We rent out assembly cells to small electronics factories, and I want our own two-axis robot for them: a cantilever cartesian robot made of two linear modules, fixed along the back of the table with its arm reaching over the work. It dispenses, drives screws and moves light parts, two shifts a day, and goes to a new customer every few months. It has to cover 450 x 450 mm with a 10 kg tool at full reach, run at 1,000 mm/s, cross a full stroke in 0.7 s and return to a taught point within 0.05 mm. The tool's centre of mass is up to 100 mm in front of its plate. The plate hangs upright, with four M5 holes at 64 mm across by 103 mm high and two 5 mm pins midway, 103 mm apart.

People treat rented kit badly. They lean on the end of the arm (allow 250 N) and knock or pull the cables (100 N). Grease and wear dust must stay in; glue drips and dropped screws must stay out. Greasing can't mean opening anything. Fixtures 90 mm high must pass under the arm. All in, moving parts included, it gets 950 mm along the table and 1,000 mm across, without the cabinet's plugs, and two people must be able to lift it, so 30 kg at most.

Our tables have two rows of seven holes for M6 screws from below, 120 mm apart, rows 114 mm apart, plus two 5 mm pins 600 mm apart in one row. The cabinet has 200 V servo drives and M12 leads that arrive at one end; nobody should be able to plug one in wrongly. We need 300 a year, at about €3,500 each for parts and assembly, cabinet not included.

**Design reasoning**

## What the arm does to the lower axis

The lower axis is X and the arm is Y. At full reach the tool is 602 mm from X's centre line.

- **Standing roll:** the tool gives 98 N x 0.602 m = 59 N m. With the arm's own weight it is about 90 N m.
- **Someone leaning on the tip:** 250 N x 0.718 m = 180 N m more, so 270 N m in all. This sizes the slider and bracket.
- **Moving mass:** an estimated 23.8 kg on X and 11.9 kg on Y, tool included. Turning parts act like some 8 kg and 5 kg more.
- **Yaw:** peak thrust on X twists the slider with an estimated 340 N m.

## Four choices that set the layout

| Choice | Taken | Alternative | Why it loses |
|---|---|---|---|
| Drive | 16 mm ball screw, lead 20 | Belt on a 100 mm/turn pulley | 1.27 N m gives only 80 N rated and 240 N peak, so it needs a gearbox |
| Arm attitude | On edge, 116 mm deep | Flat, 68 mm deep | Less depth against droop, and the upright tool plate needs an extra angle |
| Slot seal | Steel strip through the slider | Bellows | Folds hold glue; closed, they need about 70 mm, and the tail end has 26 mm free |
| Motor | In line, inside the module | Folded alongside | Adds a belt and housing to save length that we have |

The Y motor sits at the root, over X, where its weight adds least moment.

X's length adds up from the tail: cap 8, block 15, buffer 25, overrun 18, carriage 98, stroke 450, overrun 18 and buffer 25 make 657 mm. The drive housing, motor and end space bring it to 820 mm. Y has a shorter motor and ends at 800 mm.

## One drive line, used twice

The cost aim decides this. Both axes share the screw, bearings, coupling, drive housing and slider, so we make 600 drive housings and 600 sliders a year, each to one drawing. The screws are rolled, grade C7, not ground.

At 3,000 rpm a 20 mm lead gives 1,000 mm/s. With a root of about 13.5 mm and 608 mm between supports, the screw may run at up to about 5,500 rpm, 80% of its critical speed.

| Axis | Motor | Rated thrust | Needed at 10 m/s², friction aside | Peak thrust | Stop from full speed |
|---|---|---|---|---|---|
| X | 400 W, 1.27 N m | 359 N | 318 N | 1,077 N | 14.8 mm |
| Y | 200 W, 0.64 N m | 181 N | 170 N | 543 N | 15.7 mm |

A stroke at 10 m/s² takes 0.45 + 0.10 = 0.55 s. Two 7001 angular contact bearings take the thrust at the motor end; a 6000 floats at the tail.

The limit switch trips 2 mm past the stroke and the buffers touch at 18 mm, which leaves 16 mm to brake. If the drive is dead, X brings 16 J. Two polyurethane buffers should take that in 6.6 mm with 4.8 kN; metal meets at 8 mm. That force is 4.5 times X's peak thrust, so at full reach it yaws the slider with some 1.5 kN m, or 12 kN per block. Guides, pins and screws must be worked out for it before release.

## Guides and the slider's thin bridge

X has two size 15 rails 84 mm apart. The 270 N m roll puts 3.2 kN on each rail, or 1.6 kN per block. Yaw over the 62 mm block spacing adds 2.7 kN per block at peak. Blocks of this size are rated above 10 kN.

Y carries only the tool, so miniature 15 rails 70 mm apart do. At peak acceleration 10 kg, 166 mm from the rails, gives 53 N m and about 625 N per block. Its weight and X's peak push add some 300 N; such blocks are rated above 4 kN.

The strip is 84 mm wide over a 64 mm slot, so it laps each cover by 10 mm. Magnet strips hold it down. Inside the slider it rises 7 mm over acetal guides, and the slider spreads beneath it to two pads. At 0.15 mm thick and a 50 mm bend it sees about 290 MPa, low for hard 301.

That leaves the slider a 5 mm bridge. The pad pressed down takes 270 / 0.103 = 2.6 kN and half of some 470 N of weight and push, 21.5 mm from the neck: 157 MPa, against about 275 MPa yield for 6061-T6.

## Bracket and arm

A 16 mm upright carries Y by eight M6 screws. Its front toe must pass under the arm, which leaves 6 mm; it is 5.5 mm thick. An equal share of the roll puts 1.3 kN on a toe screw, 28 mm from the upright. Over about 40 mm of working width that is 180 MPa, the highest stress worked out here for an aluminium part.

The Y base has a hollow chord on each wall. It can't be a closed box, because the strip needs its slot.

## Materials and processes

| Pieces | Material | Process | What it asks of the shape |
|---|---|---|---|
| Bases, side covers | 6063-T6 | Extruded, milled or drilled, anodised | Constant section; rail seats milled |
| Arm bracket | 6061-T6 | Extruded, milled, anodised | Upside-down T with stock on both mounting faces |
| Drive housings, sliders, slider caps, carriages, end blocks, end caps | 6061-T6 | Milled, anodised | Corners to suit cutters |
| Retainers, spacers | 11SMnPb30 | Turned | Round |
| Seal strips, strip clamps | 301, 304 stainless | Laser cut | Flat |
| Strip guides | Acetal | Milled | Rounded top edge |
| Switch flags | DC01 | Laser cut, zinc plated | Flat |
| Chain and socket brackets | S235 | Laser cut, bent, zinc plated | One bend each |
| Chain tray | 5052-H32 | Laser cut, bent, anodised | Two bends |

At 300 robots a year the extrusion dies spread over enough length to beat milling 800 mm bodies from solid. The milled parts need accurate bores and faces and are too few for casting tools.

Motors, rails, screws, bearings, couplings, buffers, switches, drag chain and connectors are bought.

## Cables to one end

Y's cables leave the root through a split gland, follow a drag chain of 59 mm bend radius, and run along a tray to three sockets beside X's own three. The six M12 sockets differ in coding or pin count.

A 100 N knock on the outermost socket bends its 3 mm steel bracket to about 67 MPa, beside the innermost socket's hole. The same load on the chain's shelf gives about 80 MPa, twist included. S235 yields at 235 MPa.

## Assembly and service

Rails, switches and drive housing go into the base first. The carriage, with its blocks, nut and screw, slides on from the tail. Then come the tail block, motor, end caps, covers, slider and strip. A round pin and a diamond pin locate each housing, slider and bracket face, so nothing is reamed at assembly. Y is bolted to the bracket as a finished module.

One nipple on each slider feeds the nut and all four blocks. Y's plugs lie behind its upper cover, which comes off with the arm in place.

## Check against the brief

- **450 x 450 mm, 1,000 mm/s:** met.
- **10 kg at full reach:** met for thrust and standing load; whether the slider's and bracket's screws hold by friction at the 340 N m yaw peak is to be worked out from their preload, then tested.
- **Stroke in 0.7 s:** 0.55 s worked out; settling to be tested.
- **0.05 mm return:** to be tested. Play in the nut is one unknown, and its order must set a limit. Heat is another: 10 °C lengthens the screw by some 0.06 mm over the 560 mm from its fixed bearings, which the taught points must allow for.
- **250 N on the tip:** met, 180 MPa at worst in the aluminium, against about 275 MPa yield.
- **100 N on cables:** met at both brackets; the grip of the gland and the chain's clamps is to be tested.
- **90 mm under the arm:** met, 101 mm below the grease nipple.
- **950 x 1,000 mm:** met, about 857 x 876 mm. The chain's loop passes X's tail by 22 mm at one end of travel.
- **30 kg:** estimated at 25 kg; a sum of the pieces is nearer 27 kg. To be weighed.
- **Sealing, and the strip's life at two shifts a day:** to be tested. The life of screws, guides and bearings has yet to be worked out from the duty cycle and their ratings.
- **Greasing, tool plate, table holes, 200 V drives, plugs:** met.
- **300 a year:** met by the choice of processes; no piece needs a moulding or casting tool of its own.
- **€3,500:** not costed; that takes quotes and assembly hours. Shared parts, rolled screws and extrusions serve it.

Weak spots still open:

- The slotted arm twists. How far the tool drops with 10 kg at full reach, and how long it rings, is to be calculated and tested; too much means a stiffer section.
- Y has 0.3 mm of braking distance to spare and X 1.2 mm, so a delay of a millisecond or two in switch or drive means a touch on the buffers. The 18 mm overrun must grow by 1 mm per millisecond of delay; both axes have room.

design.py (build123d, millimetres) builds the pieces and their assembly, and ends with product, the parts list, where each made piece names the folder of its shop programs. Its other words: bodies: what moves as one, the first standing still; joins: how the copies of a body hold; joints: a tree, each at 0 in the pose drawn; loops: pins that close a linkage; couples: gears, screws, belts and cables; cables: drawn only; order: each copy with the way it comes from, and how far; show: about six seconds of the product at work; stands: false if it is held, hung or bolted down; mounted: what a wall, door or bench holds; bends: pressed aside as the other moves; carries: the load of its use; yearly: how many are made in a year; spec: the ratings, loads, sizes and flows of such a product; drives: what moves each axis; tools: tool points with their payload; unit: two parts of one bought reducer or screw. Part 1 of 3:

FILE: design.py
"""Two-axis cantilever robot: two strip-sealed ball screw modules with built-in servo motors."""

import math
from types import SimpleNamespace

from build123d import *


# A module's own frame: x from the tail's outer face toward the motor, y across, z up from the underside.

# ---- Threads and screws
PITCH = {3: 0.5, 4: 0.7, 5: 0.8, 6: 1, 12: 1, 16: 1.5, 25: 1.5}
CLEARANCE = {3: 3.4, 4: 4.5, 5: 5.5, 6: 6.6}
COUNTERBORE = {3: 6, 4: 8, 5: 10, 6: 11}
CAP_HEAD = {3: (5.5, 2.5), 4: (7, 3), 5: (8.5, 4), 6: (10, 5)}  # ISO 4762: head, key
SUNK_HEAD = {3: (6.72, 2), 5: (11.2, 3), 6: (13.44, 4)}  # ISO 10642: head, key
BUTTON_HEAD = {3: (5.7, 1.65, 2), 4: (7.6, 2.2, 2.5)}  # ISO 7380: head, height, key
LEAD_IN, EDGE_BREAK = 0.5, 0.3
DOWEL_PRESS = 0.015  # the hole that keeps an m6 dowel is reamed this much under size (P7); its mate is H7
# Each round dowel has a diamond pin for its partner, whose narrow lands let the holes' distance stray by 0.045 either way
DIAMOND_PLAY, DIAMOND_LAND, DIAMOND_FLANK = 0.02, 1, 30  # off the head's diameter, width of a land, slant of the flats
DIAMOND_PINS = {"Module diamond pin": (6, 6, 9), "Bracket diamond pin": (5, 7, 8)}  # diameter, shank, head
COLLAR_OVER, COLLAR_T = 2, 1.5  # the collar, so much wider than its pin, stops it when it is pressed in
RECESS_OVER, RECESS_DEEP = 2.5, 1.7  # it lies in a recess, where the mating piece shuts it in
SCREWS = {
    "Motor screw": "ISO4762 M5x16", "Housing screw": "ISO4762 M5x20", "Retainer screw": "ISO4762 M3x25",
    "X tail block screw": "ISO4762 M6x20", "Y tail block screw": "ISO10642 M6x20",
    "Cap corner screw": "ISO4762 M4x12", "Cap face screw": "ISO10642 M3x16",
    "Cover screw": "ISO10642 M3x10", "Skirt screw": "ISO10642 M3x6", "Clamp screw": "ISO7380 M3x8",
    "Switch screw": "ISO4762 M3x8", "Junction screw": "ISO4762 M3x20", "Ball nut screw": "ISO4762 M5x20",
    "Flag screw": "ISO10642 M3x8", "Slider screw": "ISO4762 M6x16", "Guide screw": "ISO10642 M3x10",
    "Magnet screw": "ISO10642 M3x8", "Slider cap screw": "ISO4762 M3x6", "Coupling screw": "ISO4762 M3x10",
    "Tray screw": "ISO7380 M4x8", "Toe screw": "ISO10642 M5x16", "Heel screw": "ISO10642 M5x20",
    "Arm screw": "ISO4762 M6x20", "Chain bracket screw": "ISO4762 M5x12", "Fitting screw": "ISO4762 M4x12",
    "Socket bracket screw": "ISO7380 M4x10", "Earth screw": "ISO7380 M4x8",
}
# These screws are A2-70, the others class 12.9. All but those on toothed washers go in with medium threadlocker.
STAINLESS = ["Cap corner screw", "Cap face screw", "Cover screw", "Skirt screw", "Clamp screw", "Slider cap screw", "Guide screw", "Magnet screw",
             "Tray screw", "Socket bracket screw", "Chain bracket screw", "Fitting screw", "Earth screw"]

# ---- Both modules
STROKE = 450
# Past each end of the stroke: the limit trips, the drive brakes from full speed in 16, the buffers touch; 8 further on, metal would
TRIP, OVERRUN = 2, 18
LEAD = 20
TOP, SEAT, FLOOR = 32, -28, -31  # top, rail seat and floor, from the screw's axis
CHANNEL, LEDGE = 48, 3  # width between the rail seats, height of their shoulders
CORNER = 8
WALL, SKIRT, LIP, OPENING = 3.5, 2.5, 4, 64
GROOVE_W, GROOVE_LOW, GROOVE_HIGH = 3, 19, 15  # side grooves: above the underside, below the top
GROOVE_DEEP, BEAD, COVER_PLAY = 2, 1.5, 0.2
MAGNET_STRIP, MAGNET_STRIP_Y = (6, 1.5), 37
CAP_T, CAP_CHAMFER, CAP_SINK = 8, 1.5, 4.5
RELIEF_W, RELIEF_X, RELIEF_R = 62, 53, 6.5  # pocket for the motor, from the screw's shoulder

# ---- Seal strip and slider; heights from the module's top
STRIP_W, STRIP_T, STRIP_RISE, STRIP_BEND = 84, 0.15, 7, 50
STRIP_CREST, STRIP_FOOT = 53, 73
WIPER_X, WIPER_W = 84, 5
CLAMP_X, CLAMP_Y, CLAMP_W, CLAMP_T, CLAMP_R = 13, 23.5, 15, 1.5, 1.5
SLIDER_W, PAD_L, PAD_W, PAD_TOP, PAD_R = 116, 94, 13, 14, 3
TOOL_X, TOOL_Y = 32, 51.5  # four M5 and two dowel holes 5 H7
SIDE_HOLE_X, SIDE_HOLE_Z = 5.5, 7
NECK_L, NECK_W, NECK_BOTTOM, NECK_TOP = 166, 60, -10, -1
BRIDGE_BOTTOM, BRIDGE_TOP, EAR_L, INSIDE_R = 1, 6, 140, 3.2
SLIDER_SCREWS, SLIDER_SEAT = [(-49, 22), (-5, 21), (10, 15)], -6  # three pairs of M6, and the level under their heads
SLIDER_DOWELS, SLIDER_DOWEL_IN = [(-60, 0), (10, 0)], 7
GUIDE_X, GUIDE_L, GUIDE_W, GUIDE_T, GUIDE_R = 41, 50, 10, 6, 1.5
GUIDE_SCREW_Y, GUIDE_RECESS, GUIDE_SINK = 12, 6.8, 0.5
MAGNET_X, MAGNET_D, MAGNET_T, MAGNET_GAP = 73, 18, 4, 0.5
HOOD_L, HOOD_W, HOOD_TOP, HOOD_R = 174, 90, 12.5, 10
RAMP_TOP_X, RAMP_FOOT_X, BRIM_TOP, BOSS_X, BOSS_TOP = 62, 85, 3.5, 72.5, 10
HOOD_SCREW_X, HOOD_SCREW_Y, HOOD_SEAT, HOOD_PLAY = 65, 52, 7.5, 0.3
NOTCH_R = 2.2  # a cutter rounds the notches for the pads
HOOD_ROOMS = [(116, 86, 9.5), (160, 86, 3)]  # length, width and ceiling of the strip's way

# ---- Grease: from a nipple in the slider's side, by a groove in the carriage's top, to the nut and the four guide blocks
GREASE_X, GREASE_Y, NIPPLE_Z = -23, 25, 5
DUCT_D, DUCT_Z = 2.5, 3.8
GREASE_WAY_D, GREASE_GROOVE_W, GREASE_GROOVE, NUT_PORT = 3, 4, 2, 23  # NUT_PORT from the nut's flange
SEAL_D, SEAL_CORD, SEAL_SINK = 6, 1, 0.8  # O-ring 4 x 1

# ---- Drive line; x from the screw's shoulder at the fixed bearings
SCREW_D, JOURNAL_D, DRIVE_END_D, TAIL_D = 16, 12, 10, 10
BEARING_W, FIXED_D, FLOATING_D = 8, 28, 26  # 7001 pair, 6000
SPACER_D, SPACER_L, LOCK_NUT_L, JOURNAL_L, DRIVE_END_L = 17, 7, 8, 32, 12
RETAINER_D, RETAINER_BORE, RETAINER_T, RETAINER_SPIGOT, RETAINER_PCD = 42, 23, 5, 1.4, 36
SPIGOT_PLAY, SPACER_PLAY = 0.1, 0.05
RETAINER_GAP = 0.4  # under the flange, so that the spigot always clamps the outer rings
HOUSING_FRONT, MOTOR_X, FLANGE_X, HOUSING_TOP, CHAMBER_D = -4, 76, 63, 21, 44
CHAMBER_X = 2 * BEARING_W + RETAINER_SPIGOT - RETAINER_GAP
NOSE_W, NOSE_R, RETAINER_SINK, EAR_X, EAR_BOTTOM = 48, 8, 3.2, 27, 0  # the nose holds the bearings, two ears behind it the buffers
FOOT_X, FOOT_W, FOOT_T, FOOT_Y, FOOT_SCREW_X, FOOT_DOWEL_X = 39, 84, 12.5, 36.5, (48, 69), 58.5
LEAD_WAY_H, WINDOW_W, WINDOW_Z, WINDOW_R = 4, 32, 12, 4.5
FRAME, PILOT_D, PILOT_L, MOTOR_PCD, MOTOR_FLANGE_T, SHAFT_D, SHAFT_L = 60, 50, 3, 70, 7, 14, 30  # 60 frame servo
ENCODER_L, ENCODER_D, POWER_PLUG, ENCODER_PLUG = 20, 44, (28, -12), (-10, 0)  # plugs: x (from the face, from the back), z
LATCH_W, LATCH_T, LATCH_BARB = 4, 0.8, 0.5
COUPLING_X, COUPLING_D, COUPLING_L, HUB_L, HUB_SCREW = 32.5, 34, 27, 12, (5.5, 11.5, 4)
NUT_D, NUT_L, NUT_FLANGE_D, NUT_FLANGE_T, NUT_FLATS, NUT_PCD = 28, 47, 48, 10, 40, 38  # DIN 69051
NUT_X, SCREW_WAY_D, KEEL, KEEL_PLAY, CARRIAGE_W = -68, 20, -20, 1, 84  # the carriage's x from the slider's middle
FORK_X, FORK_W, FORK_R, TINE_X, TINE_TOP = 16, 50, 8.5, 30, 15.5  # its tines pass the housing's nose and meet the buffers
CARRIAGE_TOP = TOP + NECK_BOTTOM
BUFFER_D, BUFFER_L, STUD_L, BUFFER_AT = 16, 25, 10, (34, 10)  # two take the 16 J of X at full speed in 7 of squeeze
BLOCK_T, BLOCK_SCREW_X, BLOCK_STEP = 15, 10, 7
TAIL_SHOULDER = CAP_T + BLOCK_T - 1
HOME = CAP_T + BLOCK_T + BUFFER_L + OVERRUN - NUT_X  # the slider's middle at the tail end of the stroke
BEARING_X = HOME + STROKE + OVERRUN + TINE_X + BUFFER_L - EAR_X  # the screw's shoulder, from the tail
ARM_L, ARM_W = 43, 10
FLAG_X, FLAG_L, FLAG_W, FLAG_T, FLAG_R, FLAG_SCREW_Y = -26, 30, 30, 3, 2, 10
SWITCH_L, SWITCH_W, SWITCH_H, SWITCH_TAB, SWITCH_HOLE = 23, 8, 7.4, 4, 15
SWITCH_EYE, SWITCH_Y, HOMING = 5, 10.5, 8
SWITCH_SINK, SWITCH_SET = 1, 2  # a switch lies in a shallow slot, along which it is set by 2 either way
FIRST_TRIP, LAST_TRIP = HOME - TRIP + FLAG_X - FLAG_L / 2, HOME + STROKE + TRIP + FLAG_X + FLAG_L / 2
SWITCHES = [(FIRST_TRIP - SWITCH_EYE, 0), (LAST_TRIP - HOMING - SWITCH_EYE, -SWITCH_Y), (LAST_TRIP - SWITCH_EYE, SWITCH_Y)]  # limit, home, limit
LEAD_CLIPS = [(x, 0) for x in range(150, 541, 130)]
EARTH_X, EARTH_Y, LUG_T, LUG_L, WASHER_T = 28, 37, 0.8, 12, 0.5  # EARTH_X from the motor end
EARTH_PAD_D, EARTH_PAD_SINK = 10, 0.3  # spot faced, and kept bare when the base is anodised
JUNCTION_X, JUNCTION_L, JUNCTION_W, JUNCTION_H, JUNCTION_HOLES = 94, 28, 8, 15, (4, 24)


def module(**sizes):
    m = SimpleNamespace(**sizes)
    m.axis = m.height - TOP
    m.seat, m.floor = m.axis + SEAT, m.axis + FLOOR
    m.ledge, m.shoulder = m.seat + LEDGE, m.gauge + m.rail.width / 2
    m.inner = m.width / 2 - SKIRT - WALL
    m.profile = m.length - 2 * CAP_T
    m.rail_holes = [(m.rail_x + (k - (m.rail_screws - 1) / 2) * m.rail.pitch, y) for y in (-m.gauge, m.gauge) for k in range(m.rail_screws)]
    m.blocks = [(x, y) for x in m.block_x for y in (-m.gauge, m.gauge)]
    m.block_holes = [(x + a * m.rail.holes[0] / 2, y + b * m.rail.holes[1] / 2) for x, y in m.blocks for a in (-1, 1) for b in (-1, 1)]
    m.port_x = (m.block_x[0] + m.rail.port, m.block_x[1] - m.rail.port)
    m.ports = [(x, y) for x in m.port_x for y in (-m.gauge, m.gauge)]
    m.wing = SEAT + m.rail.total
    m.earth = (m.length - EARTH_X, m.plug_side * EARTH_Y)
    m.junction_y = 1 + JUNCTION_W / 2 - m.inner
    return m


# Profile rails, size 15 and miniature 15
RAIL_15 = SimpleNamespace(width=15, height=15, waist=11, pitch=60, screw=4, hole=4.5, head=7.5, sink=5.3, total=28, gap=4.3,
                          block=(61.4, 39.4, 34), holes=(26, 26), deep=5, port=25, bolt=16, block_bolt=20)
RAIL_MINI = SimpleNamespace(width=15, height=10, waist=12.6, pitch=40, screw=3, hole=3.5, head=6, sink=4.5, total=16, gap=4,
                            block=(42.1, 26.7, 32), holes=(20, 25), deep=4, port=17.2, bolt=12, block_bolt=10)
X = module(name="X", length=820, width=140, height=84, seam=29, wall_top=50, slider=472, cover_holes=[(18, 46), (18, 56)],
           face_holes=[(y, 68.5) for y in (-54, -45, 45, 54)],
           rail=RAIL_15, gauge=42, rail_x=340, rail_l=628, rail_screws=11, block_x=(-50, 12), wing_t=15.5,
           motor_l=86, plug_side=1, beam=10, tail_screw_y=(32, 44), cap_screw=(57, 7))
Y = module(name="Y", length=800, width=116, height=68, seam=20.5, wall_top=46, slider=467, cover_holes=[(33, 46.5), (45, 46.5)],
           cap_screw=(51.5, 7.5),
           rail=RAIL_MINI, gauge=35, rail_x=334, rail_l=596, rail_screws=15, block_x=(-47, -4.5), wing_t=6.5,
           motor_l=70, plug_side=-1, beam=18, tail_screw_y=(34,), face_holes=[(y, 59) for y in (-35, -12, 12, 35)])

# ---- X module only
X_CELLS = [(0, 10, 44, 10), (38, 10, 24, 10), (58.5, 18, 11, 8)]  # y, z, width, height, and their mirror images
X_BOLT_Y = 57
X_BOLTS = [(x, y) for y in (-X_BOLT_Y, X_BOLT_Y) for x in range(50, 771, 120)]  # M6 in the underside, for screws through the table
X_DOWELS = [(110, -X_BOLT_Y), (710, -X_BOLT_Y)]
X_SOCKETS = {"power": (55, 36), "encoder": (35.5, 52), "switches": (-42, 37)}
X_SERVICE_LOOP = (61, 73.5)  # where the encoder's cable turns back

# ---- Y module only; its plugs, junction and gland all lie behind the upper cover, which slides off sideways
Y_SKIRT_Z = 31
CHORD_Y, CHORD_Z, CHORD_CHAMFER, CHORD_CELL = (43.5, 53.5), 35, 2, (48.5, 46, 5, 17)  # a hollow chord on each wall stiffens the arm
CHORD_END, KEY_HOLE_X, KEY_HOLE_D = 716, 120, 5  # the chords end before the plugs; a key reaches the outer block screws through them
Y_MOUNT_Y = 47
Y_MOUNTS = [(x, y) for y in (-Y_MOUNT_Y, Y_MOUNT_Y) for x in range(682, 767, 28)]
Y_DOWELS = [(696, -Y_MOUNT_Y), (752, Y_MOUNT_Y)]
GLAND, GLAND_D, GLAND_L = (-36, 38), 25, 6
GLAND_HOLES = {"power": (-1, 4.8), "encoder": (3.4, -3), "switches": (-3.6, -3.4)}

# ---- Cables and sockets
CABLE_D = {"power": 6.5, "encoder": 5.5, "switches": 4.5, "lead": 2.5, "earth": 2.2}
LEAD_BEND, GLAND_BEND = 10, {"power": 24, "encoder": 18, "switches": 14}
# M12 panel sockets to IEC 61076-2, no two alike, so that each of the cabinet's leads fits only its own: coding, outer and inner pins, key's angle
SOCKETS = {("X", "power"): ("S", 4, 0, 45), ("X", "encoder"): ("A", 7, 1, 25), ("X", "switches"): ("B", 4, 1, 135),
           ("Y", "power"): ("K", 5, 0, 180), ("Y", "encoder"): ("A", 9, 3, 20), ("Y", "switches"): ("A", 4, 1, 45)}
SOCKET_HOLE, SOCKET_FLANGE_D, SOCKET_TAIL, SOCKET_THREAD_L, SOCKET_NUT_T = 16.2, 20, 9, 10, 2.8  # put through from behind, on their made-up leads
SOCKET_RECESS_D, SOCKET_PANEL = 21, 3.5

# ---- Arm bracket, from the middle of the X slider's face
BRACKET_L, BRACKET_FACE, UPRIGHT_T, BRACKET_H, BRACKET_R = 128, -4, 16, 122, 10
TOE_T, HEEL_T, BRACKET_FILLET, BRACKET_SINK = 5.5, 11, 3, 6
ARM_Z = BRACKET_H - Y.width / 2
BRACKET_BOLTS = [(x - Y.length + BRACKET_L / 2, ARM_Z - y) for x, y in Y_MOUNTS]
BRACKET_DOWELS = [(x - Y.length + BRACKET_L / 2, ARM_Z - y) for x, y in Y_DOWELS]
BRACKET_TAPS = [(BRACKET_FACE + UPRIGHT_T / 2, z) for z in (37, 57)]  # in the end toward the chain
BRACKET_AT = Vector(X.slider, 0, X.height + PAD_TOP)

# ---- Drag chain, tray and chain bracket, in the product's frame
LINKS, LINK_PITCH, LINK_W, LINK_H, LINK_WALL, LINK_BAR, LINK_TURN, LINK_NOTCH, LINK_PIN = 18, 33.5, 60, 30, 6, 2.5, 35, 30, 10
CHAIN_Y, CHAIN_R, CHAIN_END_X, CHAIN_LOOP_X = 107, 59, 429.5, 221
FITTING_L, CHEEK_L, FITTING_HOLE_Y, FITTING_TAP_X, FITTING_STUD_X, FITTING_TAP_L = 47, 28, 19, 22.5, 35, 9
LANE_W, DIVIDER_T, GRIP_L, GRIP_H = 12, 2, 6, 22  # dividers part the cables, and a clamp in each end fitting grips them
LANES = {"switches": -LANE_W, "encoder": 0, "power": LANE_W}
TRAY_W, TRAY_T, TRAY_LIP = 70, 1.5, 7
TRAY_WEB, TRAY_SCREW_Z, STUD_HOLE = 17, 11, 4
TRAY_SCREWS, ANGLE_SCREWS = ([(x, TRAY_SCREW_Z) for x in places] for places in ((20, 280, 540), (778, 798)))
ANGLE_T, ANGLE_L, ANGLE_W, ANGLE_Z, ANGLE_TOP, ANGLE_OUTER = 3, 50, 66, 3, 52, 30
TRAY_SOCKETS = {"power": (52, 16), "encoder": (33, 39), "switches": (21, 16)}
SHELF_T, SHELF_X, SHELF_TOE_X, SHELF_TOE_Y, SHELF_W, SHELF_H = 3, (-7, 33), -31, 12, 70, 45
CHAIN_LOW = TRAY_T + LINK_H / 2
CHAIN_HIGH = CHAIN_LOW + 2 * CHAIN_R
SHELF_AT = Vector(BRACKET_AT.X + BRACKET_TAPS[0][0], BRACKET_L / 2, CHAIN_HIGH - LINK_H / 2)

UP = (Align.CENTER, Align.CENTER, Align.MIN)
DOWN = (Align.CENTER, Align.CENTER, Align.MAX)


def pair(x, y):
    return [(x, -y), (x, y)]


def quad(x, y):
    return pair(-x, y) + pair(x, y)


def mirrored(spots):
    return [spot for x, y in spots for spot in pair(x, y)]


def across(y, z):
    return [(-y, z), (y, z)]


def circle(diameter, angles):
    return [(diameter / 2 * math.cos(math.radians(a)), diameter / 2 * math.sin(math.radians(a))) for a in angles]


def both_ends(m, spots):
    return [*spots, *((m.length - x, y) for x, y in spots)]


def on_z(z, spots, way=1):
    """Places (x, y) on a face at z that looks up, or down."""
    return [Location((x, y, z), (0 if way > 0 else 180, 0, 0)) for x, y in spots]


def on_x(x, spots, way=1):
    """Places (y, z) on a face at x that looks along x, or against it."""
    return [Location((x, y, z), (0, 90 * way, 0)) for y, z in spots]


def on_y(y, spots, way=1):
    """Places (x, z) on a face at y that looks along y, or against it."""
    return [Location((x, y, z), (-90 * way, 0, 0)) for x, z in spots]


def clocked(dowel, pin):
    """The diamond pin's place in its recess, turned so that its lands lie across the line to the round dowel."""
    return Location(Plane(pin.position, x_dir=dowel.position - pin.position, z_dir=pin.z_axis.direction)) * Pos(0, 0, -RECESS_DEEP)


NUT_HOLES = circle(NUT_PCD, (-45, 0, 45, 135, 180, 225))
MOTOR_HOLES = circle(MOTOR_PCD, (45, 135, 225, 315))
RETAINER_HOLES = circle(RETAINER_PCD, (45, 135, 225, 315))
FOOT_HOLES = mirrored((x, FOOT_Y) for x in FOOT_SCREW_X)
SLIDER_HOLES = mirrored(SLIDER_SCREWS)
FLAG_HOLES = pair(0, FLAG_SCREW_Y)
MAGNETS = [(-MAGNET_X, 0), (MAGNET_X, 0)]
KEY_HOLES = pair(KEY_HOLE_X, Y.gauge + Y.rail.holes[1] / 2)
THREAD = {"cover": 7, "clamp": 7.5, "base end": 10, "slider": 13.5, "nut": 11.5, "motor": 10.5, "flag": 6, "guide": 5.5, "side": 4.5,
          "tail block": 13.5, "tray": 7.5, "nipple": 6, "chain bracket": 10.5}
DOWEL_DEEP = 8


# ---- Holes, cut into the part that is being built
def hole(places, d, depth):
    with Locations(*places):
        Cylinder(d / 2, depth, align=DOWN, mode=Mode.SUBTRACT)


def tapped(places, d, depth, blind=True):
    hole(places, d, depth)
    if blind:
        hole(places, d - PITCH[d], depth + 2 * PITCH[d])


def counterbored(places, d, depth, sink):
    hole(places, CLEARANCE[d], depth)
    hole(places, COUNTERBORE[d], sink)


def flared(places, d, by):
    with Locations(*places):
        Cone(d / 2, d / 2 + by, by, align=DOWN, mode=Mode.SUBTRACT)


def countersunk(places, d, depth):
    hole(places, CLEARANCE[d], depth)
    flared(places, CLEARANCE[d], (SUNK_HEAD[d][0] - CLEARANCE[d]) / 2)


def bored(places, d, depth):
    hole(places, d, depth)
    flared(places, d, LEAD_IN)


def slab(x0, x1, width, z0, z1, y=0, mode=Mode.ADD):
    with Locations(((x0 + x1) / 2, y, z0)):
        Box(x1 - x0, width, z1 - z0, align=UP, mode=mode)


def rod(x0, x1, d, mode=Mode.ADD):
    with Locations(((x0 + x1) / 2, 0, 0)):
        Cylinder(d / 2, x1 - x0, rotation=(0, 90, 0), mode=mode)


# ---- Bases and covers
def base_section(m, stock=0):
    """The extruded section; stock is left on the underside, the rail seats and their shoulders."""
    side, wall, roof = m.width / 2, m.width / 2 - SKIRT, m.height - LIP
    near, far = CHORD_Y
    crest = [(m.inner, m.wall_top)] if m is X else [(far, m.wall_top), (far, roof - CHORD_CHAMFER), (far - CHORD_CHAMFER, roof), (near, roof),
                                                    (near, CHORD_Z), (m.inner, CHORD_Z)]
    with BuildSketch() as section:
        Polygon((0, -stock), (side, -stock), (side, m.seam), (wall, m.seam), (wall, m.wall_top), *crest, (m.inner, m.ledge),
                (m.shoulder - stock, m.ledge), (m.shoulder - stock, m.seat + stock), (CHANNEL / 2, m.seat + stock),
                (CHANNEL / 2, m.floor), (0, m.floor), align=None)
        with Locations((side, GROOVE_LOW)):
            Rectangle(2 * SKIRT, GROOVE_W, mode=Mode.SUBTRACT)
        for y, z, width, height in X_CELLS if m is X else [CHORD_CELL]:
            with Locations((y, z)):
                RectangleRounded(width, height, 1.5, mode=Mode.SUBTRACT)
        mirror(about=Plane.YZ)
    return section.sketch


def base_taps(m):
    """The tapped holes that go right through a base's deck, by thread: (x, y)."""
    taps = {3: [(x + SWITCH_HOLE, y) for x, y in SWITCHES] + [(BEARING_X + JUNCTION_X + x, m.junction_y) for x in JUNCTION_HOLES],
            4: [m.earth], 5: [(BEARING_X + x, y) for x, y in FOOT_HOLES], **({6: Y_MOUNTS} if m is Y else {})}
    taps[m.rail.screw] = m.rail_holes + taps[m.rail.screw]
    return taps


def skirt_holes(m):
    return both_ends(m, [(x, Y_SKIRT_Z) for x, _ in m.cover_holes]) if m is Y else []


def cover_holes(m):
    return both_ends(m, m.cover_holes)


def tail_screws(m):
    """They come up through the base into the tail block: (x, y), x from the cap's inner face."""
    return mirrored((BLOCK_SCREW_X, y) for y in m.tail_screw_y)


def deck_bottom(m, y):
    """Where a hole from above breaks through: into a cell of X, out of the underside of Y."""
    return next(z + height / 2 for middle, z, width, height in X_CELLS if abs(abs(y) - middle) < width / 2) if m is X else 0


X_BOLT_DEEP = X_CELLS[-1][1] - X_CELLS[-1][3] / 2


def build_base(m):
    tail = [(CAP_T + x, y) for x, y in tail_screws(m)]
    with BuildPart() as base:
        extrude(Plane.YZ.offset(CAP_T) * base_section(m), amount=m.profile, dir=(1, 0, 0))
        chamfer(base.edges().filter_by(Axis.X).group_by(Axis.Z)[0], EDGE_BREAK)  # where the milled underside runs out
        with BuildSketch(Plane.XY.offset(m.floor)):
            with Locations((BEARING_X + RELIEF_X, 0)):
                RectangleRounded(m.length - BEARING_X, RELIEF_W, RELIEF_R, align=(Align.MIN, Align.CENTER))
        extrude(amount=m.ledge - m.floor, mode=Mode.SUBTRACT)
        with BuildSketch(Plane.XY.offset(m.floor)):
            with Locations(*((x + SWITCH_L / 2, y) for x, y in SWITCHES)):
                SlotCenterToCenter(SWITCH_L + 2 * SWITCH_SET, SWITCH_W + 0.2)
        extrude(amount=-SWITCH_SINK, mode=Mode.SUBTRACT)
        hole(on_z(m.seat, [m.earth]), EARTH_PAD_D, EARTH_PAD_SINK)
        for d, spots in base_taps(m).items():
            for under in {deck_bottom(m, y) for _, y in spots}:
                tapped(on_z(m.ledge, [(x, y) for x, y in spots if deck_bottom(m, y) == under]), d, m.ledge - under, blind=False)
        hole(on_z(m.seat, pair(BEARING_X + FOOT_DOWEL_X, FOOT_Y)), 6 - DOWEL_PRESS, m.seat - deck_bottom(m, FOOT_Y))
        hole(on_z(m.seat, [(BEARING_X + FOOT_DOWEL_X, FOOT_Y)]), 6 + RECESS_OVER, RECESS_DEEP)
        tapped(on_x(m.length - CAP_T, across(*m.cap_screw)), 4, THREAD["base end"])
        if m is X:
            counterbored(on_z(0, tail, -1), 6, m.seat, deck_bottom(m, m.gauge))
            tapped(on_z(0, X_BOLTS, -1), 6, X_BOLT_DEEP, blind=False)
            hole(on_z(0, X_DOWELS, -1), 5, X_BOLT_DEEP)
            tapped(on_y(m.width / 2, TRAY_SCREWS + ANGLE_SCREWS), 4, THREAD["tray"])
        else:
            slab(CHORD_END, m.length, m.width, CHORD_Z, m.height, mode=Mode.SUBTRACT)
            countersunk(on_z(0, tail, -1), 6, m.seat)
            hole(on_z(m.ledge, Y_DOWELS), 5, m.ledge)
            for d, spots in (*base_taps(m).items(), (5, Y_DOWELS)):  # their mouths lie in the arm's open back
                flared(on_z(0, spots, -1), d, EDGE_BREAK)
            hole(on_z(m.height, KEY_HOLES), KEY_HOLE_D, m.height - CHORD_Z)
            tapped(on_z(m.height - LIP, mirrored(m.cover_holes)), 3, THREAD["cover"])
            tapped(on_x(CAP_T, across(*m.cap_screw), -1), 4, THREAD["base end"])
            for way in (-1, 1):
                tapped(on_y(way * (m.inner + WALL), skirt_holes(m), way), 3, WALL, blind=False)
    return base.part


def make_x_base():
    return build_base(X)


def make_y_base():
    return build_base(Y)


def cover_section(m):
    side, inside, groove = m.width / 2, m.width / 2 - SKIRT, m.height - GROOVE_HIGH
    with BuildSketch() as section:
        Polygon((side, m.seam), (side, m.height), (OPENING / 2, m.height), (OPENING / 2, m.height - LIP), (inside, m.height - LIP),
                (inside, m.seam), align=None)
        fillet(section.vertices().sort_by_distance((side, m.height))[0], CORNER)
        fillet(section.vertices().sort_by_distance((inside, m.height - LIP))[0], CORNER - LIP)
        with Locations((inside, groove)):
            Rectangle(2 * BEAD, GROOVE_W + 2 * BEAD)
        with Locations((side, groove)):
            Rectangle(2 * GROOVE_DEEP, GROOVE_W, mode=Mode.SUBTRACT)
        with Locations((MAGNET_STRIP_Y, m.height)):
            Rectangle(MAGNET_STRIP[0] + 0.2, 2 * MAGNET_STRIP[1], mode=Mode.SUBTRACT)
    return section.sketch


def build_cover(m):
    with BuildPart() as cover:
        extrude(Plane.YZ.offset(CAP_T + COVER_PLAY) * cover_section(m), amount=m.profile - 2 * COVER_PLAY, dir=(1, 0, 0))
        countersunk(on_z(m.height, cover_holes(m)), 3, LIP)
        if m is Y:
            countersunk(on_y(m.width / 2, skirt_holes(m)), 3, SKIRT)
    return cover.part


def make_x_side_cover():
    return build_cover(X)


def make_y_side_cover():
    return build_cover(Y)


# ---- End caps: the outer face on x = 0; a motor cap is turned round when it is fitted
def cap_ports(m):
    """Where a motor cap's sockets or gland lie in it."""
    return [(-y, z) for y, z in (X_SOCKETS.values() if m is X else [GLAND])]


def build_cap(m, motor_end):
    with BuildPart() as cap:
        with BuildSketch(Plane.YZ) as outline:
            Rectangle(m.width, m.height, align=(Align.CENTER, Align.MIN))
            fillet(outline.vertices().group_by(Axis.Y)[-1], CORNER)
        extrude(amount=CAP_T)
        chamfer(cap.faces().sort_by(Axis.X)[0].edges(), CAP_CHAMFER)
        if m is X or motor_end:
            countersunk(on_x(0, m.face_holes, -1), 3, CAP_T)
        if m is Y or motor_end:
            hole(on_x(0, across(*m.cap_screw), -1), CLEARANCE[4], CAP_T)
            hole(on_x(0, across(*m.cap_screw), -1), RAIL_15.head, CAP_SINK)
        if motor_end and m is X:
            hole(on_x(CAP_T, cap_ports(m)), SOCKET_HOLE, CAP_T)
            hole(on_x(CAP_T, cap_ports(m)), SOCKET_RECESS_D, CAP_T - SOCKET_PANEL)
        elif motor_end:
            tapped(on_x(0, cap_ports(m), -1), GLAND_D, CAP_T, blind=False)
    return cap.part


def make_x_tail_cap():
    return build_cap(X, False)


def make_x_motor_cap():
    return build_cap(X, True)


def make_y_tail_cap():
    return build_cap(Y, False)


def make_y_motor_cap():
    return build_cap(Y, True)


# ---- End blocks carry the covers and the strip: x from the cap's inner face, z from the screw's axis
def block_cover_holes(m):
    return mirrored((x - CAP_T, y) for x, y in m.cover_holes)


def block_face_holes(m):
    return [(y, z - m.axis) for y, z in m.face_holes]


def build_end_block(m, tail):
    """A tail block stands between the base's shoulders; a rear bridge hangs on the motor cap, clear of the cables."""
    half, foot, roof, step = m.inner - 0.5, m.shoulder - 0.05, TOP - LIP, SEAT + BLOCK_STEP
    with BuildPart() as block:
        with BuildSketch(Plane.YZ) as outline:
            if not tail:
                Polygon((0, m.beam), (half, m.beam), (half, roof), (0, roof), align=None)
            elif m is X:
                Polygon((0, SEAT), (foot, SEAT), (foot, step), (half, step), (half, roof), (0, roof), align=None)
                fillet(outline.vertices().sort_by_distance((foot, step))[0], INSIDE_R)
            else:
                Polygon((0, SEAT), (foot, SEAT), (foot, roof), (0, roof), align=None)
            mirror(about=Plane.YZ)
        extrude(amount=BLOCK_T)
        slab(0, BLOCK_T, OPENING - 1, roof, TOP)
        if m is Y and not tail:
            for way in (-1, 1):
                slab(BLOCK_T, ARM_L, ARM_W, m.beam, roof, y=way * (half - ARM_W / 2))
        if m is X or not tail:
            tapped(on_x(0, block_face_holes(m), -1), 3, BLOCK_T, blind=False)
            tapped(on_z(roof, block_cover_holes(m)), 3, THREAD["cover"])
        tapped(on_z(TOP, pair(CLAMP_X - CAP_T, CLAMP_Y)), 3, THREAD["clamp"])
        if tail:
            tapped(on_z(SEAT, tail_screws(m), -1), 6, THREAD["tail block"])
            bored(on_x(BLOCK_T, [(0, 0)]), FLOATING_D, BLOCK_T)  # H7 for a 6000 bearing, free to slide
            tapped(on_x(BLOCK_T, across(*BUFFER_AT)), 5, BLOCK_T, blind=False)
    return block.part


def make_x_tail_block():
    return build_end_block(X, True)


def make_x_rear_bridge():
    return build_end_block(X, False)


def make_y_tail_block():
    return build_end_block(Y, True)


def make_y_rear_bridge():
    return build_end_block(Y, False)


# ---- Drive housing and the fixed bearings' parts
def make_drive_housing():
    with BuildPart() as housing:
        slab(HOUSING_FRONT, EAR_X, NOSE_W, SEAT, HOUSING_TOP)
        fillet(housing.edges().filter_by(Axis.Z).group_by(Axis.X)[0], NOSE_R)
        slab(EAR_X, FLANGE_X, FRAME, SEAT, HOUSING_TOP)
        slab(EAR_X, FOOT_X, FOOT_W, EAR_BOTTOM, HOUSING_TOP)
        slab(FOOT_X, MOTOR_X, FOOT_W, SEAT, SEAT + FOOT_T)
        slab(FLANGE_X, MOTOR_X, FRAME, -FRAME / 2, FRAME / 2)
        slab(HOUSING_FRONT, FOOT_X, FOOT_W, SEAT, SEAT + LEAD_WAY_H, mode=Mode.SUBTRACT)  # for the switches' leads
        middle = [(0, 0)]
        hole(on_x(MOTOR_X, middle), RETAINER_BORE, MOTOR_X - HOUSING_FRONT)
        hole(on_x(MOTOR_X, middle), CHAMBER_D, MOTOR_X - CHAMBER_X)
        bored(on_x(MOTOR_X, middle), PILOT_D, PILOT_L + 1)  # H7 for the motor's pilot
        bored(on_x(CHAMBER_X, middle), FIXED_D, CHAMBER_X)  # H7 for the 7001 pair
        with BuildSketch(Plane.XY.offset(WINDOW_Z)):  # the key reaches the coupling here
            with Locations((CHAMBER_X, 0)):
                RectangleRounded(FLANGE_X - CHAMBER_X, WINDOW_W, WINDOW_R, align=(Align.MIN, Align.CENTER))
        extrude(amount=HOUSING_TOP - WINDOW_Z, mode=Mode.SUBTRACT)
        tapped(on_x(MOTOR_X, MOTOR_HOLES), 5, THREAD["motor"])
        counterbored(on_x(HOUSING_FRONT, RETAINER_HOLES, -1), 3, CHAMBER_X - HOUSING_FRONT, RETAINER_SINK)
        tapped(on_x(EAR_X, across(*BUFFER_AT), -1), 5, FOOT_X - EAR_X, blind=False)
        hole(on_z(SEAT + FOOT_T, FOOT_HOLES), CLEARANCE[5], FOOT_T)
        hole(on_z(SEAT + FOOT_T, pair(FOOT_DOWEL_X, FOOT_Y)), 6, FOOT_T)
    return housing.part


def make_bearing_retainer():
    with BuildPart() as retainer:
        Cylinder(RETAINER_D / 2, RETAINER_T, align=DOWN)
        Cylinder((FIXED_D - SPIGOT_PLAY) / 2, RETAINER_SPIGOT, align=UP)
        hole(on_z(RETAINER_SPIGOT, [(0, 0)]), RETAINER_BORE, RETAINER_T + RETAINER_SPIGOT)
        chamfer(retainer.faces().sort_by(Axis.Z)[-1].outer_wire().edges(), EDGE_BREAK)
        tapped(on_z(0, RETAINER_HOLES), 3, RETAINER_T, blind=False)
    return retainer.part


def make_bearing_spacer():
    with BuildPart() as spacer:
        Cylinder(SPACER_D / 2, SPACER_L, align=UP)
        Hole((JOURNAL_D + SPACER_PLAY) / 2)
        chamfer(spacer.edges().filter_by(GeomType.CIRCLE), EDGE_BREAK)
    return spacer.part


# ---- Carriages, about the screw's axis under the slider's middle
def grease_grooves(m):
    """Across the carriage, along each side to the blocks' ducts, and back to the nut's: (start, end)."""
    sides = [((m.port_x[0], y), (m.port_x[1], y)) for y in (-GREASE_Y, GREASE_Y)]
    return [tuple(pair(GREASE_X, GREASE_Y)), *sides, ((GREASE_X, 0), (NUT_X + NUT_PORT, 0))]


def block_ducts(m):
    """They slant from the groove's floor to the O-rings over the blocks' ports: the mouth on the carriage's top, and the length."""
    ducts = []
    for x, y in m.ports:
        port = Vector(x, y, m.wing + SEAL_SINK)
        up = (Vector(x, math.copysign(GREASE_Y, y), CARRIAGE_TOP - GREASE_GROOVE) - port).normalized()
        length = (CARRIAGE_TOP - port.Z) / up.Z
        ducts.append((Location(Plane(port + up * length, z_dir=up)), length + GREASE_WAY_D))
    return ducts


def build_carriage(m):
    """The keel's -y side is the datum that the two blocks on that rail are pushed against; the other two find their own place."""
    wing, span, between = m.wing + m.wing_t, 2 * m.gauge + m.rail.block[2], 2 * m.gauge - m.rail.block[2]
    with BuildPart() as carriage:
        slab(NUT_X, FORK_X, between - KEEL_PLAY, KEEL, m.wing, y=-KEEL_PLAY / 2)
        slab(NUT_X, TINE_X, span, m.wing, wing)
        slab(NUT_X, TINE_X, CARRIAGE_W, m.wing, TINE_TOP)
        slab(NUT_X, FORK_X, CARRIAGE_W, TINE_TOP, CARRIAGE_TOP)
        with BuildSketch(Plane.XY.offset(m.wing)):
            with Locations((FORK_X, 0)):
                RectangleRounded(FORK_W, FORK_W, FORK_R, align=(Align.MIN, Align.CENTER))
        extrude(amount=TINE_TOP - m.wing, mode=Mode.SUBTRACT)
        hole(on_x(NUT_X, [(0, 0)], -1), SCREW_WAY_D, FORK_X - NUT_X)
        bored(on_x(NUT_X, [(0, 0)], -1), NUT_D, NUT_L + 1)  # H7 for the ball nut
        tapped(on_x(NUT_X, NUT_HOLES, -1), 5, THREAD["nut"])
        counterbored(on_z(CARRIAGE_TOP, m.block_holes), m.rail.screw, CARRIAGE_TOP - m.wing, CARRIAGE_TOP - wing)
        tapped(on_z(CARRIAGE_TOP, SLIDER_HOLES), 6, THREAD["slider"])
        hole(on_z(CARRIAGE_TOP, SLIDER_DOWELS), 6 - DOWEL_PRESS, CARRIAGE_TOP)
        hole(on_z(CARRIAGE_TOP, SLIDER_DOWELS[1:]), 6 + RECESS_OVER, RECESS_DEEP)
        tapped(on_z(KEEL, pair(FLAG_X, FLAG_SCREW_Y), -1), 3, THREAD["flag"])
        with BuildSketch(Plane.XY.offset(CARRIAGE_TOP)):
            for start, end in grease_grooves(m):
                SlotCenterPoint((Vector(start) + Vector(end)) / 2, end, GREASE_GROOVE_W)
        extrude(amount=-GREASE_GROOVE, mode=Mode.SUBTRACT)
        hole(on_z(CARRIAGE_TOP, [(NUT_X + NUT_PORT, 0)]), GREASE_WAY_D, CARRIAGE_TOP)
        hole(on_z(m.wing, m.ports, -1), SEAL_D, SEAL_SINK)
        for mouth, length in block_ducts(m):
            hole([mouth * Pos(0, 0, GREASE_WAY_D)], GREASE_WAY_D, length + GREASE_WAY_D)
    return carriage.part


def make_x_carriage():
    return build_carriage(X)


def make_y_carriage():
    return build_carriage(Y)


def make_switch_flag():
    with BuildPart() as flag:
        with BuildSketch():
            RectangleRounded(FLAG_L, FLAG_W, FLAG_R)
        extrude(amount=FLAG_T)
        countersunk(on_z(FLAG_T, FLAG_HOLES), 3, FLAG_T)
    return flag.part


# ---- Slider and seal, about the slider's middle on the module's top
def make_slider():
    """The neck comes up through the opening, spreads out under the lifted strip, and rises beside its edges as two pads."""
    with BuildPart() as slider:
        slab(-NECK_L / 2, NECK_L / 2, NECK_W, NECK_BOTTOM, NECK_TOP)
        slab(-PAD_L / 2, PAD_L / 2, NECK_W, NECK_TOP, BRIDGE_BOTTOM)
        with BuildSketch(Plane.XY.offset(BRIDGE_BOTTOM)):
            Rectangle(EAR_L, SLIDER_W)
            with Locations((-PAD_L, 0), (PAD_L, 0)):
                RectangleRounded(PAD_L, SLIDER_W - 2 * PAD_W, INSIDE_R, mode=Mode.SUBTRACT)
        extrude(amount=BRIDGE_TOP - BRIDGE_BOTTOM)
        with BuildSketch(Plane.XY.offset(BRIDGE_TOP)):
            with Locations(*pair(0, TOOL_Y)):
                RectangleRounded(PAD_L, PAD_W, PAD_R)
        extrude(amount=PAD_TOP - BRIDGE_TOP)
        with BuildSketch(Plane.XY.offset(STRIP_RISE - GUIDE_T)):
            with Locations((-GUIDE_X, 0), (GUIDE_X, 0)):
                SlotOverall(GUIDE_L + 0.2, GUIDE_W + 0.2, rotation=90)
        extrude(amount=GUIDE_T, mode=Mode.SUBTRACT)
        hole(on_z(NECK_TOP, MAGNETS), MAGNET_D + 0.2, NECK_TOP + MAGNET_GAP + MAGNET_T)
        tapped(on_z(NECK_TOP, MAGNETS), 3, NECK_TOP - NECK_BOTTOM, blind=False)
        tapped(on_z(STRIP_RISE - GUIDE_T, quad(GUIDE_X, GUIDE_SCREW_Y)), 3, THREAD["guide"])
        counterbored(on_z(BRIDGE_TOP, SLIDER_HOLES), 6, BRIDGE_TOP - NECK_BOTTOM, BRIDGE_TOP - SLIDER_SEAT)
        hole(on_z(BRIDGE_TOP, SLIDER_DOWELS), 6, BRIDGE_TOP - NECK_BOTTOM)
        tapped(on_z(PAD_TOP, quad(TOOL_X, TOOL_Y)), 5, PAD_TOP - BRIDGE_BOTTOM, blind=False)
        hole(on_z(PAD_TOP, pair(0, TOOL_Y)), 5, PAD_TOP - BRIDGE_BOTTOM)
        tapped(on_z(BRIDGE_TOP, quad(HOOD_SCREW_X, HOOD_SCREW_Y)), 3, BRIDGE_TOP - BRIDGE_BOTTOM, blind=False)
        for way in (-1, 1):
            tapped(on_y(way * SLIDER_W / 2, across(SIDE_HOLE_X, SIDE_HOLE_Z), way), 3, THREAD["side"])
        tapped(on_y(SLIDER_W / 2, [(GREASE_X, NIPPLE_Z)]), 6, THREAD["nipple"])
        hole(on_y(SLIDER_W / 2, [(GREASE_X, DUCT_Z)]), DUCT_D, SLIDER_W / 2 - GREASE_Y)
        hole(on_z(NECK_BOTTOM, [(GREASE_X, GREASE_Y)], -1), GREASE_WAY_D, DUCT_Z - NECK_BOTTOM)
    return slider.part


def make_slider_cap():
    with BuildPart() as cap:
        with BuildSketch(Plane.XZ):
            Polygon((0, BRIDGE_BOTTOM), (HOOD_L / 2, BRIDGE_BOTTOM), (HOOD_L / 2, BRIM_TOP), (RAMP_FOOT_X, BRIM_TOP),
                    (RAMP_TOP_X, HOOD_TOP), (0, HOOD_TOP), align=None)
            mirror(about=Plane.YZ)
        extrude(amount=SLIDER_W / 2, both=True)
        with BuildSketch():
            RectangleRounded(HOOD_L, SLIDER_W, HOOD_R)
            with Locations(*pair(0, SLIDER_W / 2)):
                RectangleRounded(PAD_L + 2 * HOOD_PLAY, 2 * (PAD_W + HOOD_PLAY), NOTCH_R, mode=Mode.SUBTRACT)
        extrude(amount=HOOD_TOP, mode=Mode.INTERSECT)
        for way in (-1, 1):
            slab(-HOOD_L / 2, HOOD_L / 2, SLIDER_W - HOOD_W, BOSS_TOP, HOOD_TOP, y=way * SLIDER_W / 2, mode=Mode.SUBTRACT)
        with BuildSketch(Plane.XY.offset(BRIM_TOP)):
            with Locations(*quad(BOSS_X + HOOD_W / 4, 3 * HOOD_W / 4)):
                RectangleRounded(HOOD_W / 2, HOOD_W / 2, INSIDE_R)
        extrude(amount=HOOD_TOP, mode=Mode.SUBTRACT)
        slab(-EAR_L / 2 - HOOD_PLAY, EAR_L / 2 + HOOD_PLAY, SLIDER_W, 0, BRIDGE_TOP, mode=Mode.SUBTRACT)
        for length, width, ceiling in HOOD_ROOMS:
            with BuildSketch():
                RectangleRounded(length, width, INSIDE_R)
            extrude(amount=ceiling, mode=Mode.SUBTRACT)
        counterbored(on_z(BOSS_TOP, quad(HOOD_SCREW_X, HOOD_SCREW_Y)), 3, BOSS_TOP - BRIDGE_TOP, BOSS_TOP - HOOD_SEAT)
    return cap.part


def make_strip_guide():
    with BuildPart() as guide:
        with BuildSketch():
            SlotOverall(GUIDE_L, GUIDE_W, rotation=90)
        extrude(amount=GUIDE_T)
        fillet(guide.faces().sort_by(Axis.Z)[-1].edges(), GUIDE_R)
        hole(on_z(GUIDE_T, pair(0, GUIDE_SCREW_Y)), GUIDE_RECESS, GUIDE_SINK)
        countersunk(on_z(GUIDE_T - GUIDE_SINK, pair(0, GUIDE_SCREW_Y)), 3, GUIDE_T)
    return guide.part


def strip_corners(m):
    """The strip's underside from end to end, as it lies over the slider: (x, z)."""
    end = CLAMP_X - CLAMP_W / 2
    wave = [(-STRIP_FOOT, 0), (-STRIP_CREST, STRIP_RISE), (STRIP_CREST, STRIP_RISE), (STRIP_FOOT, 0)]
    return [(end, 0), *((m.slider + x, z) for x, z in wave), (m.length - end, 0)]


def build_strip(m):
    """Flat spring strip, drawn with the elastic wave that travels with the slider standing still"""
    under = strip_corners(m)
    lean = STRIP_T * math.tan(math.atan2(STRIP_RISE, STRIP_FOOT - STRIP_CREST) / 2)
    over = [(x + shift * lean, z + STRIP_T) for (x, z), shift in zip(under, (0, -1, -1, 1, 1, 0))]
    with BuildPart() as strip:
        with BuildSketch(Plane.XZ) as side:
            Polygon(*under, *over[::-1], align=None)
            for inside, outside in ((over[1], under[1]), (under[2], over[2]), (under[3], over[3]), (over[4], under[4])):
                fillet(side.vertices().sort_by_distance(inside)[0], STRIP_BEND)
                fillet(side.vertices().sort_by_distance(outside)[0], STRIP_BEND + STRIP_T)
        extrude(amount=STRIP_W / 2, both=True)
        hole(on_z(STRIP_T, both_ends(m, pair(CLAMP_X, CLAMP_Y))), CLEARANCE[3], STRIP_T)
    return strip.part


def make_x_seal_strip():
    return build_strip(X)


def make_y_seal_strip():
    return build_strip(Y)


def make_strip_clamp():
    with BuildPart() as clamp:
        with BuildSketch():
            RectangleRounded(CLAMP_W, STRIP_W, CLAMP_R)
        extrude(amount=CLAMP_T)
        hole(on_z(CLAMP_T, pair(0, CLAMP_Y)), CLEARANCE[3], CLAMP_T)
    return clamp.part


# ---- Between the modules
def bracket_section(stock=0):
    """The extruded section, (x, z); stock is left on the two mounting faces."""
    face, back, end = BRACKET_FACE - stock, BRACKET_FACE + UPRIGHT_T, PAD_L / 2
    with BuildSketch() as section:
        Polygon((-end, -stock), (end, -stock), (end, HEEL_T), (back, HEEL_T), (back, BRACKET_H), (face, BRACKET_H), (face, TOE_T),
                (-end, TOE_T), align=None)
        fillet(section.vertices().sort_by_distance((back, HEEL_T))[0], BRACKET_FILLET)
    return section.sketch


def make_arm_bracket():
    back = BRACKET_FACE + UPRIGHT_T
    with BuildPart() as bracket:
        extrude(Plane.XZ * bracket_section(), amount=BRACKET_L / 2, both=True)
        fillet(bracket.edges().filter_by(Axis.X).group_by(Axis.Z)[-1].sort_by(Axis.Y)[0], BRACKET_R)
        counterbored(on_x(back + BRACKET_FILLET, BRACKET_BOLTS), 6, UPRIGHT_T + BRACKET_FILLET, BRACKET_SINK + BRACKET_FILLET)
        hole(on_x(back, BRACKET_DOWELS), 5 - DOWEL_PRESS, UPRIGHT_T)
        tapped(on_y(BRACKET_L / 2, BRACKET_TAPS), 5, THREAD["chain bracket"])
        countersunk(on_z(TOE_T, pair(-TOOL_X, TOOL_Y)), 5, TOE_T)
        countersunk(on_z(HEEL_T, pair(TOOL_X, TOOL_Y)), 5, HEEL_T)
        hole(on_z(0, pair(0, TOOL_Y), -1), 5 - DOWEL_PRESS, DOWEL_DEEP + 1)
        hole(on_z(0, [(0, TOOL_Y)], -1) + on_x(BRACKET_FACE, BRACKET_DOWELS[1:], -1), 5 + RECESS_OVER, RECESS_DEEP)
    return bracket.part


def chain_pins(travel=0, fixed=None):
    """The chain's pins (x, z) from the fixed end on, with X moved by travel: two straight runs and a half circle."""
    end = CHAIN_END_X + travel

    def halve(low, high, short):
        for _ in range(40):
            middle = (low + high) / 2
            low, high = (middle, high) if short(middle) else (low, middle)
        return low

    def lay(loop):
        def spot(run):
            turn = min(max((run - end + loop) / CHAIN_R, 0), math.pi)
            straight = run - end + loop - turn * CHAIN_R
            return loop - CHAIN_R * math.sin(turn) + abs(straight), CHAIN_LOW + CHAIN_R * (1 + math.cos(turn))

        runs = [0]
        for _ in range(LINKS):
            last = runs[-1]
            runs.append(halve(last, last + 2 * LINK_PITCH, lambda run: math.dist(spot(run), spot(last)) < LINK_PITCH))
        return [spot(run) for run in runs[::-1]]

    return lay(CHAIN_LOOP_X if fixed is None else halve(0, end, lambda loop: lay(loop)[0][0] < fixed))


def chain_headings(pins):
    """How far each link has turned from the lower run, in degrees."""
    return [abs(math.degrees(math.atan2(b[1] - a[1], a[0] - b[0]))) for a, b in zip(pins, pins[1:])]


PINS = chain_pins()
TRAY_STUDS = [(PINS[0][0] + FITTING_STUD_X, CHAIN_Y - X.width / 2 + y) for y in (-FITTING_HOLE_Y, FITTING_HOLE_Y)]

SHELF_HOLES = [(CHAIN_END_X + FITTING_TAP_X - SHELF_AT.X, CHAIN_Y + y - SHELF_AT.Y) for y in (-FITTING_HOLE_Y, FITTING_HOLE_Y)]
SHELF_BOLTS = [(0, BRACKET_AT.Z + z - SHELF_AT.Z) for _, z in BRACKET_TAPS]


def make_chain_tray():
    """y from the side of the X base; the edges of its two rims are broken."""
    t, bend = TRAY_T, 2 * TRAY_T
    with BuildPart() as tray:
        with BuildSketch(Plane.YZ) as section:
            Polygon((0, 0), (TRAY_W, 0), (TRAY_W, TRAY_LIP), (TRAY_W - t, TRAY_LIP), (TRAY_W - t, t), (t, t), (t, TRAY_WEB), (0, TRAY_WEB), align=None)
            fillet(section.vertices().group_by(Axis.Y)[1], t)
            fillet(section.vertices().group_by(Axis.Y)[0], bend)
        extrude(amount=X.length)
        for level in (TRAY_LIP, TRAY_WEB):
            chamfer(tray.edges().filter_by_position(Axis.Z, level - 0.1, level + 0.1).filter_by(Plane.XY), EDGE_BREAK)
        hole(on_y(t, TRAY_SCREWS + ANGLE_SCREWS), CLEARANCE[4], t)
        hole(on_z(t, TRAY_STUDS), STUD_HOLE, t)
    return tray.part


ANGLE_BEVEL = [(ANGLE_W, ANGLE_OUTER), (ANGLE_W, ANGLE_TOP), (ANGLE_W - ANGLE_TOP + ANGLE_OUTER, ANGLE_TOP)]


def make_socket_bracket():
    """An angle at the tray's far end that carries the Y axis's sockets; x from that end, y from the side of the X base."""
    t, back = ANGLE_T, TRAY_T
    with BuildPart() as angle:
        with BuildSketch(Plane.XY.offset(ANGLE_Z)) as plan:
            Polygon((-ANGLE_L, back), (0, back), (0, ANGLE_W), (-t, ANGLE_W), (-t, back + t), (-ANGLE_L, back + t), align=None)
            fillet(plan.vertices().sort_by_distance((-t, back + t))[0], t)
            fillet(plan.vertices().sort_by_distance((0, back))[0], 2 * t)
        extrude(amount=ANGLE_TOP - ANGLE_Z)
        with BuildSketch(Plane.YZ):
            Polygon(*ANGLE_BEVEL, align=None)
        extrude(amount=t, dir=(-1, 0, 0), mode=Mode.SUBTRACT)
        hole(on_x(0, TRAY_SOCKETS.values()), SOCKET_HOLE, t)
        hole(on_y(back + t, [(x - X.length, z) for x, z in ANGLE_SCREWS]), CLEARANCE[4], t)
    return angle.part


def make_chain_bracket():
    """A shelf under the chain's moving end, turned up against the arm bracket's end; from that face, under its screws."""
    t, (near, far) = SHELF_T, SHELF_X
    with BuildPart() as shelf:
        with BuildSketch(Plane.YZ.offset(near)) as section:
            Polygon((0, -t), (SHELF_W, -t), (SHELF_W, 0), (t, 0), (t, SHELF_H), (0, SHELF_H), align=None)
            fillet(section.vertices().sort_by_distance((t, 0))[0], t)
            fillet(section.vertices().sort_by_distance((0, -t))[0], 2 * t)
        extrude(amount=far - near)
        slab(SHELF_TOE_X, near, SHELF_W - SHELF_TOE_Y, -t, 0, y=(SHELF_W + SHELF_TOE_Y) / 2)
        hole(on_y(t, SHELF_BOLTS), CLEARANCE[5], t)
        hole(on_z(0, SHELF_HOLES), CLEARANCE[4], t)
    return shelf.part


# ---- Bought parts
def key_socket(z, key, depth):
    with BuildSketch(Plane.XY.offset(z)) as socket:
        RegularPolygon(key / 2, 6, major_radius=False)
    return extrude(socket.sketch, amount=-depth, mode=Mode.SUBTRACT)


def hexagon(z, flats, height):
    with BuildSketch(Plane.XY.offset(z)) as outline:
        RegularPolygon(flats / 2, 6, major_radius=False)
    return extrude(outline.sketch, amount=height)


def make_cap_screw(d, length):
    head, key = CAP_HEAD[d]
    with BuildPart() as screw:
        Cylinder(head / 2, d, align=UP)
        Cylinder(d / 2, length, align=DOWN)
        rims = screw.edges().filter_by(GeomType.CIRCLE).sort_by(Axis.Z)
        chamfer([rims[0], rims[-1]], d / 10)
        key_socket(d, key, 0.55 * d)
    return screw.part


def make_sunk_screw(d, length):
    head, key = SUNK_HEAD[d]
    with BuildPart() as screw:
        Cone(d / 2, head / 2, (head - d) / 2, align=DOWN)
        Cylinder(d / 2, length, align=DOWN)
        chamfer(screw.edges().filter_by(GeomType.CIRCLE).sort_by(Axis.Z)[0], d / 10)
        key_socket(0, key, 0.44 * d)
    return screw.part


def make_button_screw(d, length):
    head, high, key = BUTTON_HEAD[d]
    with BuildPart() as screw:
        with BuildSketch(Plane.XZ):
            with BuildLine():
                Polyline((0.2 * head, high), (0, high), (0, -length), (d / 2, -length), (d / 2, 0), (head / 2, 0), (head / 2, 0.15 * high))
                RadiusArc((head / 2, 0.15 * high), (0.2 * head, high), -0.6 * head)
            make_face()
        revolve(axis=Axis.Z)
        key_socket(high, key, 0.6 * high)
    return screw.part


def make_screw(name):
    standard, size = SCREWS[name].split(" M")
    return {"ISO4762": make_cap_screw, "ISO10642": make_sunk_screw, "ISO7380": make_button_screw}[standard](*map(int, size.split("x")))


def make_dowel(d, length):
    with BuildPart() as pin:
        Cylinder(d / 2, length, align=UP)
        chamfer(pin.edges().filter_by(GeomType.CIRCLE), d / 10)
    return pin.part


def make_diamond_pin(name):
    """About the underside of its collar; the head's two lands look along y."""
    d, shank, head = DIAMOND_PINS[name]
    waist = DIAMOND_LAND / 2 + d / 2 * math.tan(math.radians(DIAMOND_FLANK))
    with BuildPart() as pin:
        Cylinder((d - DIAMOND_PLAY) / 2, COLLAR_T + head, align=UP)
        chamfer(pin.faces().sort_by(Axis.Z)[-1].edges(), LEAD_IN)
        with BuildSketch():
            Polygon((0, -d / 2), (DIAMOND_LAND / 2, -d / 2), (waist, 0), (DIAMOND_LAND / 2, d / 2), (0, d / 2), align=None)
            mirror(about=Plane.YZ)
        extrude(amount=COLLAR_T + head, mode=Mode.INTERSECT)
        Cylinder((d + COLLAR_OVER) / 2, COLLAR_T, align=UP)
        Cylinder(d / 2, shank, align=DOWN)
        chamfer(pin.faces().sort_by(Axis.Z)[0].edges(), LEAD_IN)
    return pin.part


def make_nut(d, flats, height):
    with BuildPart() as nut:
        hexagon(0, flats, height)
        Hole(d / 2)
    return nut.part


def make_clinch_stud():
    with BuildPart() as stud:
        Cylinder(STUD_HOLE / 2, 10, align=UP)
    return stud.part


def rail_section(rail, play=0):
    w, n, h = rail.width / 2 + play, rail.waist / 2 + play, rail.height
    with BuildSketch(Plane.YZ) as section:
        Polygon((0, -play), (w, -play), (w, 0.45 * h), (n, 0.58 * h), (n, 0.68 * h), (w, 0.8 * h), (w, 0.95 * h + play),
                (w - 0.05 * h, h + play), (0, h + play), align=None)
        mirror(about=Plane.YZ)
    return section.sketch


def make_rail(m):
    with BuildPart() as rail:
        extrude(rail_section(m.rail), amount=m.rail_l / 2, both=True)
        with Locations((0, 0, m.rail.height)):
            with GridLocations(m.rail.pitch, 1, m.rail_screws, 1):
                CounterBoreHole(m.rail.hole / 2, m.rail.head / 2, m.rail.sink)
    return rail.part


def make_guide_block(m):
    rail = m.rail
    overall, steel, width = rail.block
    with BuildPart() as block:
        slab(-steel / 2, steel / 2, width, rail.gap, rail.total)
        slab(-overall / 2, overall / 2, width - 1, rail.gap, rail.total - 1)  # end caps with their wipers
        with Locations(*on_z(rail.total, across(rail.port, 0))):  # a grease port on each; both are pierced, though only one lies under the carriage's duct
            Cylinder(SEAL_D / 2, 1, align=DOWN)
        hole(on_z(rail.total, across(rail.port, 0)), DUCT_D, 3)
        extrude(rail_section(rail, 0.04), amount=overall / 2, both=True, mode=Mode.SUBTRACT)
        hole(on_z(rail.total, quad(rail.holes[0] / 2, rail.holes[1] / 2)), rail.screw, rail.deep)
    return block.part


def make_ball_screw():
    """About its shoulder at the fixed bearings; the ball thread is drawn at its major diameter"""
    tail = TAIL_SHOULDER - BEARING_X
    with BuildPart() as screw:
        rod(tail, 0, SCREW_D)
        rod(0, JOURNAL_L, JOURNAL_D)
        rod(JOURNAL_L, JOURNAL_L + DRIVE_END_L, DRIVE_END_D)
        rod(tail - BEARING_W, tail, TAIL_D)
        rod(tail - BEARING_W - 1.1, tail, 9.6)  # groove for a DIN 471 circlip
        rod(tail - BEARING_W - 3, tail - BEARING_W - 1.1, TAIL_D)
        rims = screw.edges().filter_by(GeomType.CIRCLE).sort_by(Axis.X)
        chamfer([rims[0], rims[-1]], LEAD_IN)
    return screw.part


def make_ball_nut():
    """About the face of its flange that seats on the carriage."""
    with BuildPart() as nut:
        rod(-NUT_FLANGE_T, 0, NUT_FLANGE_D)
        slab(-NUT_FLANGE_T, 0, NUT_FLANGE_D, -NUT_FLATS / 2, NUT_FLATS / 2, mode=Mode.INTERSECT)
        rod(0, NUT_L, NUT_D)
        chamfer(nut.faces().sort_by(Axis.X)[-1].edges(), 0.8)
        rod(-NUT_FLANGE_T, NUT_L, SCREW_D + 0.4, mode=Mode.SUBTRACT)
        hole(on_x(0, NUT_HOLES), CLEARANCE[5], NUT_FLANGE_T)
        hole(on_z(NUT_D / 2, [(NUT_PORT, 0)]), GREASE_WAY_D, NUT_D / 2)
    return nut.part
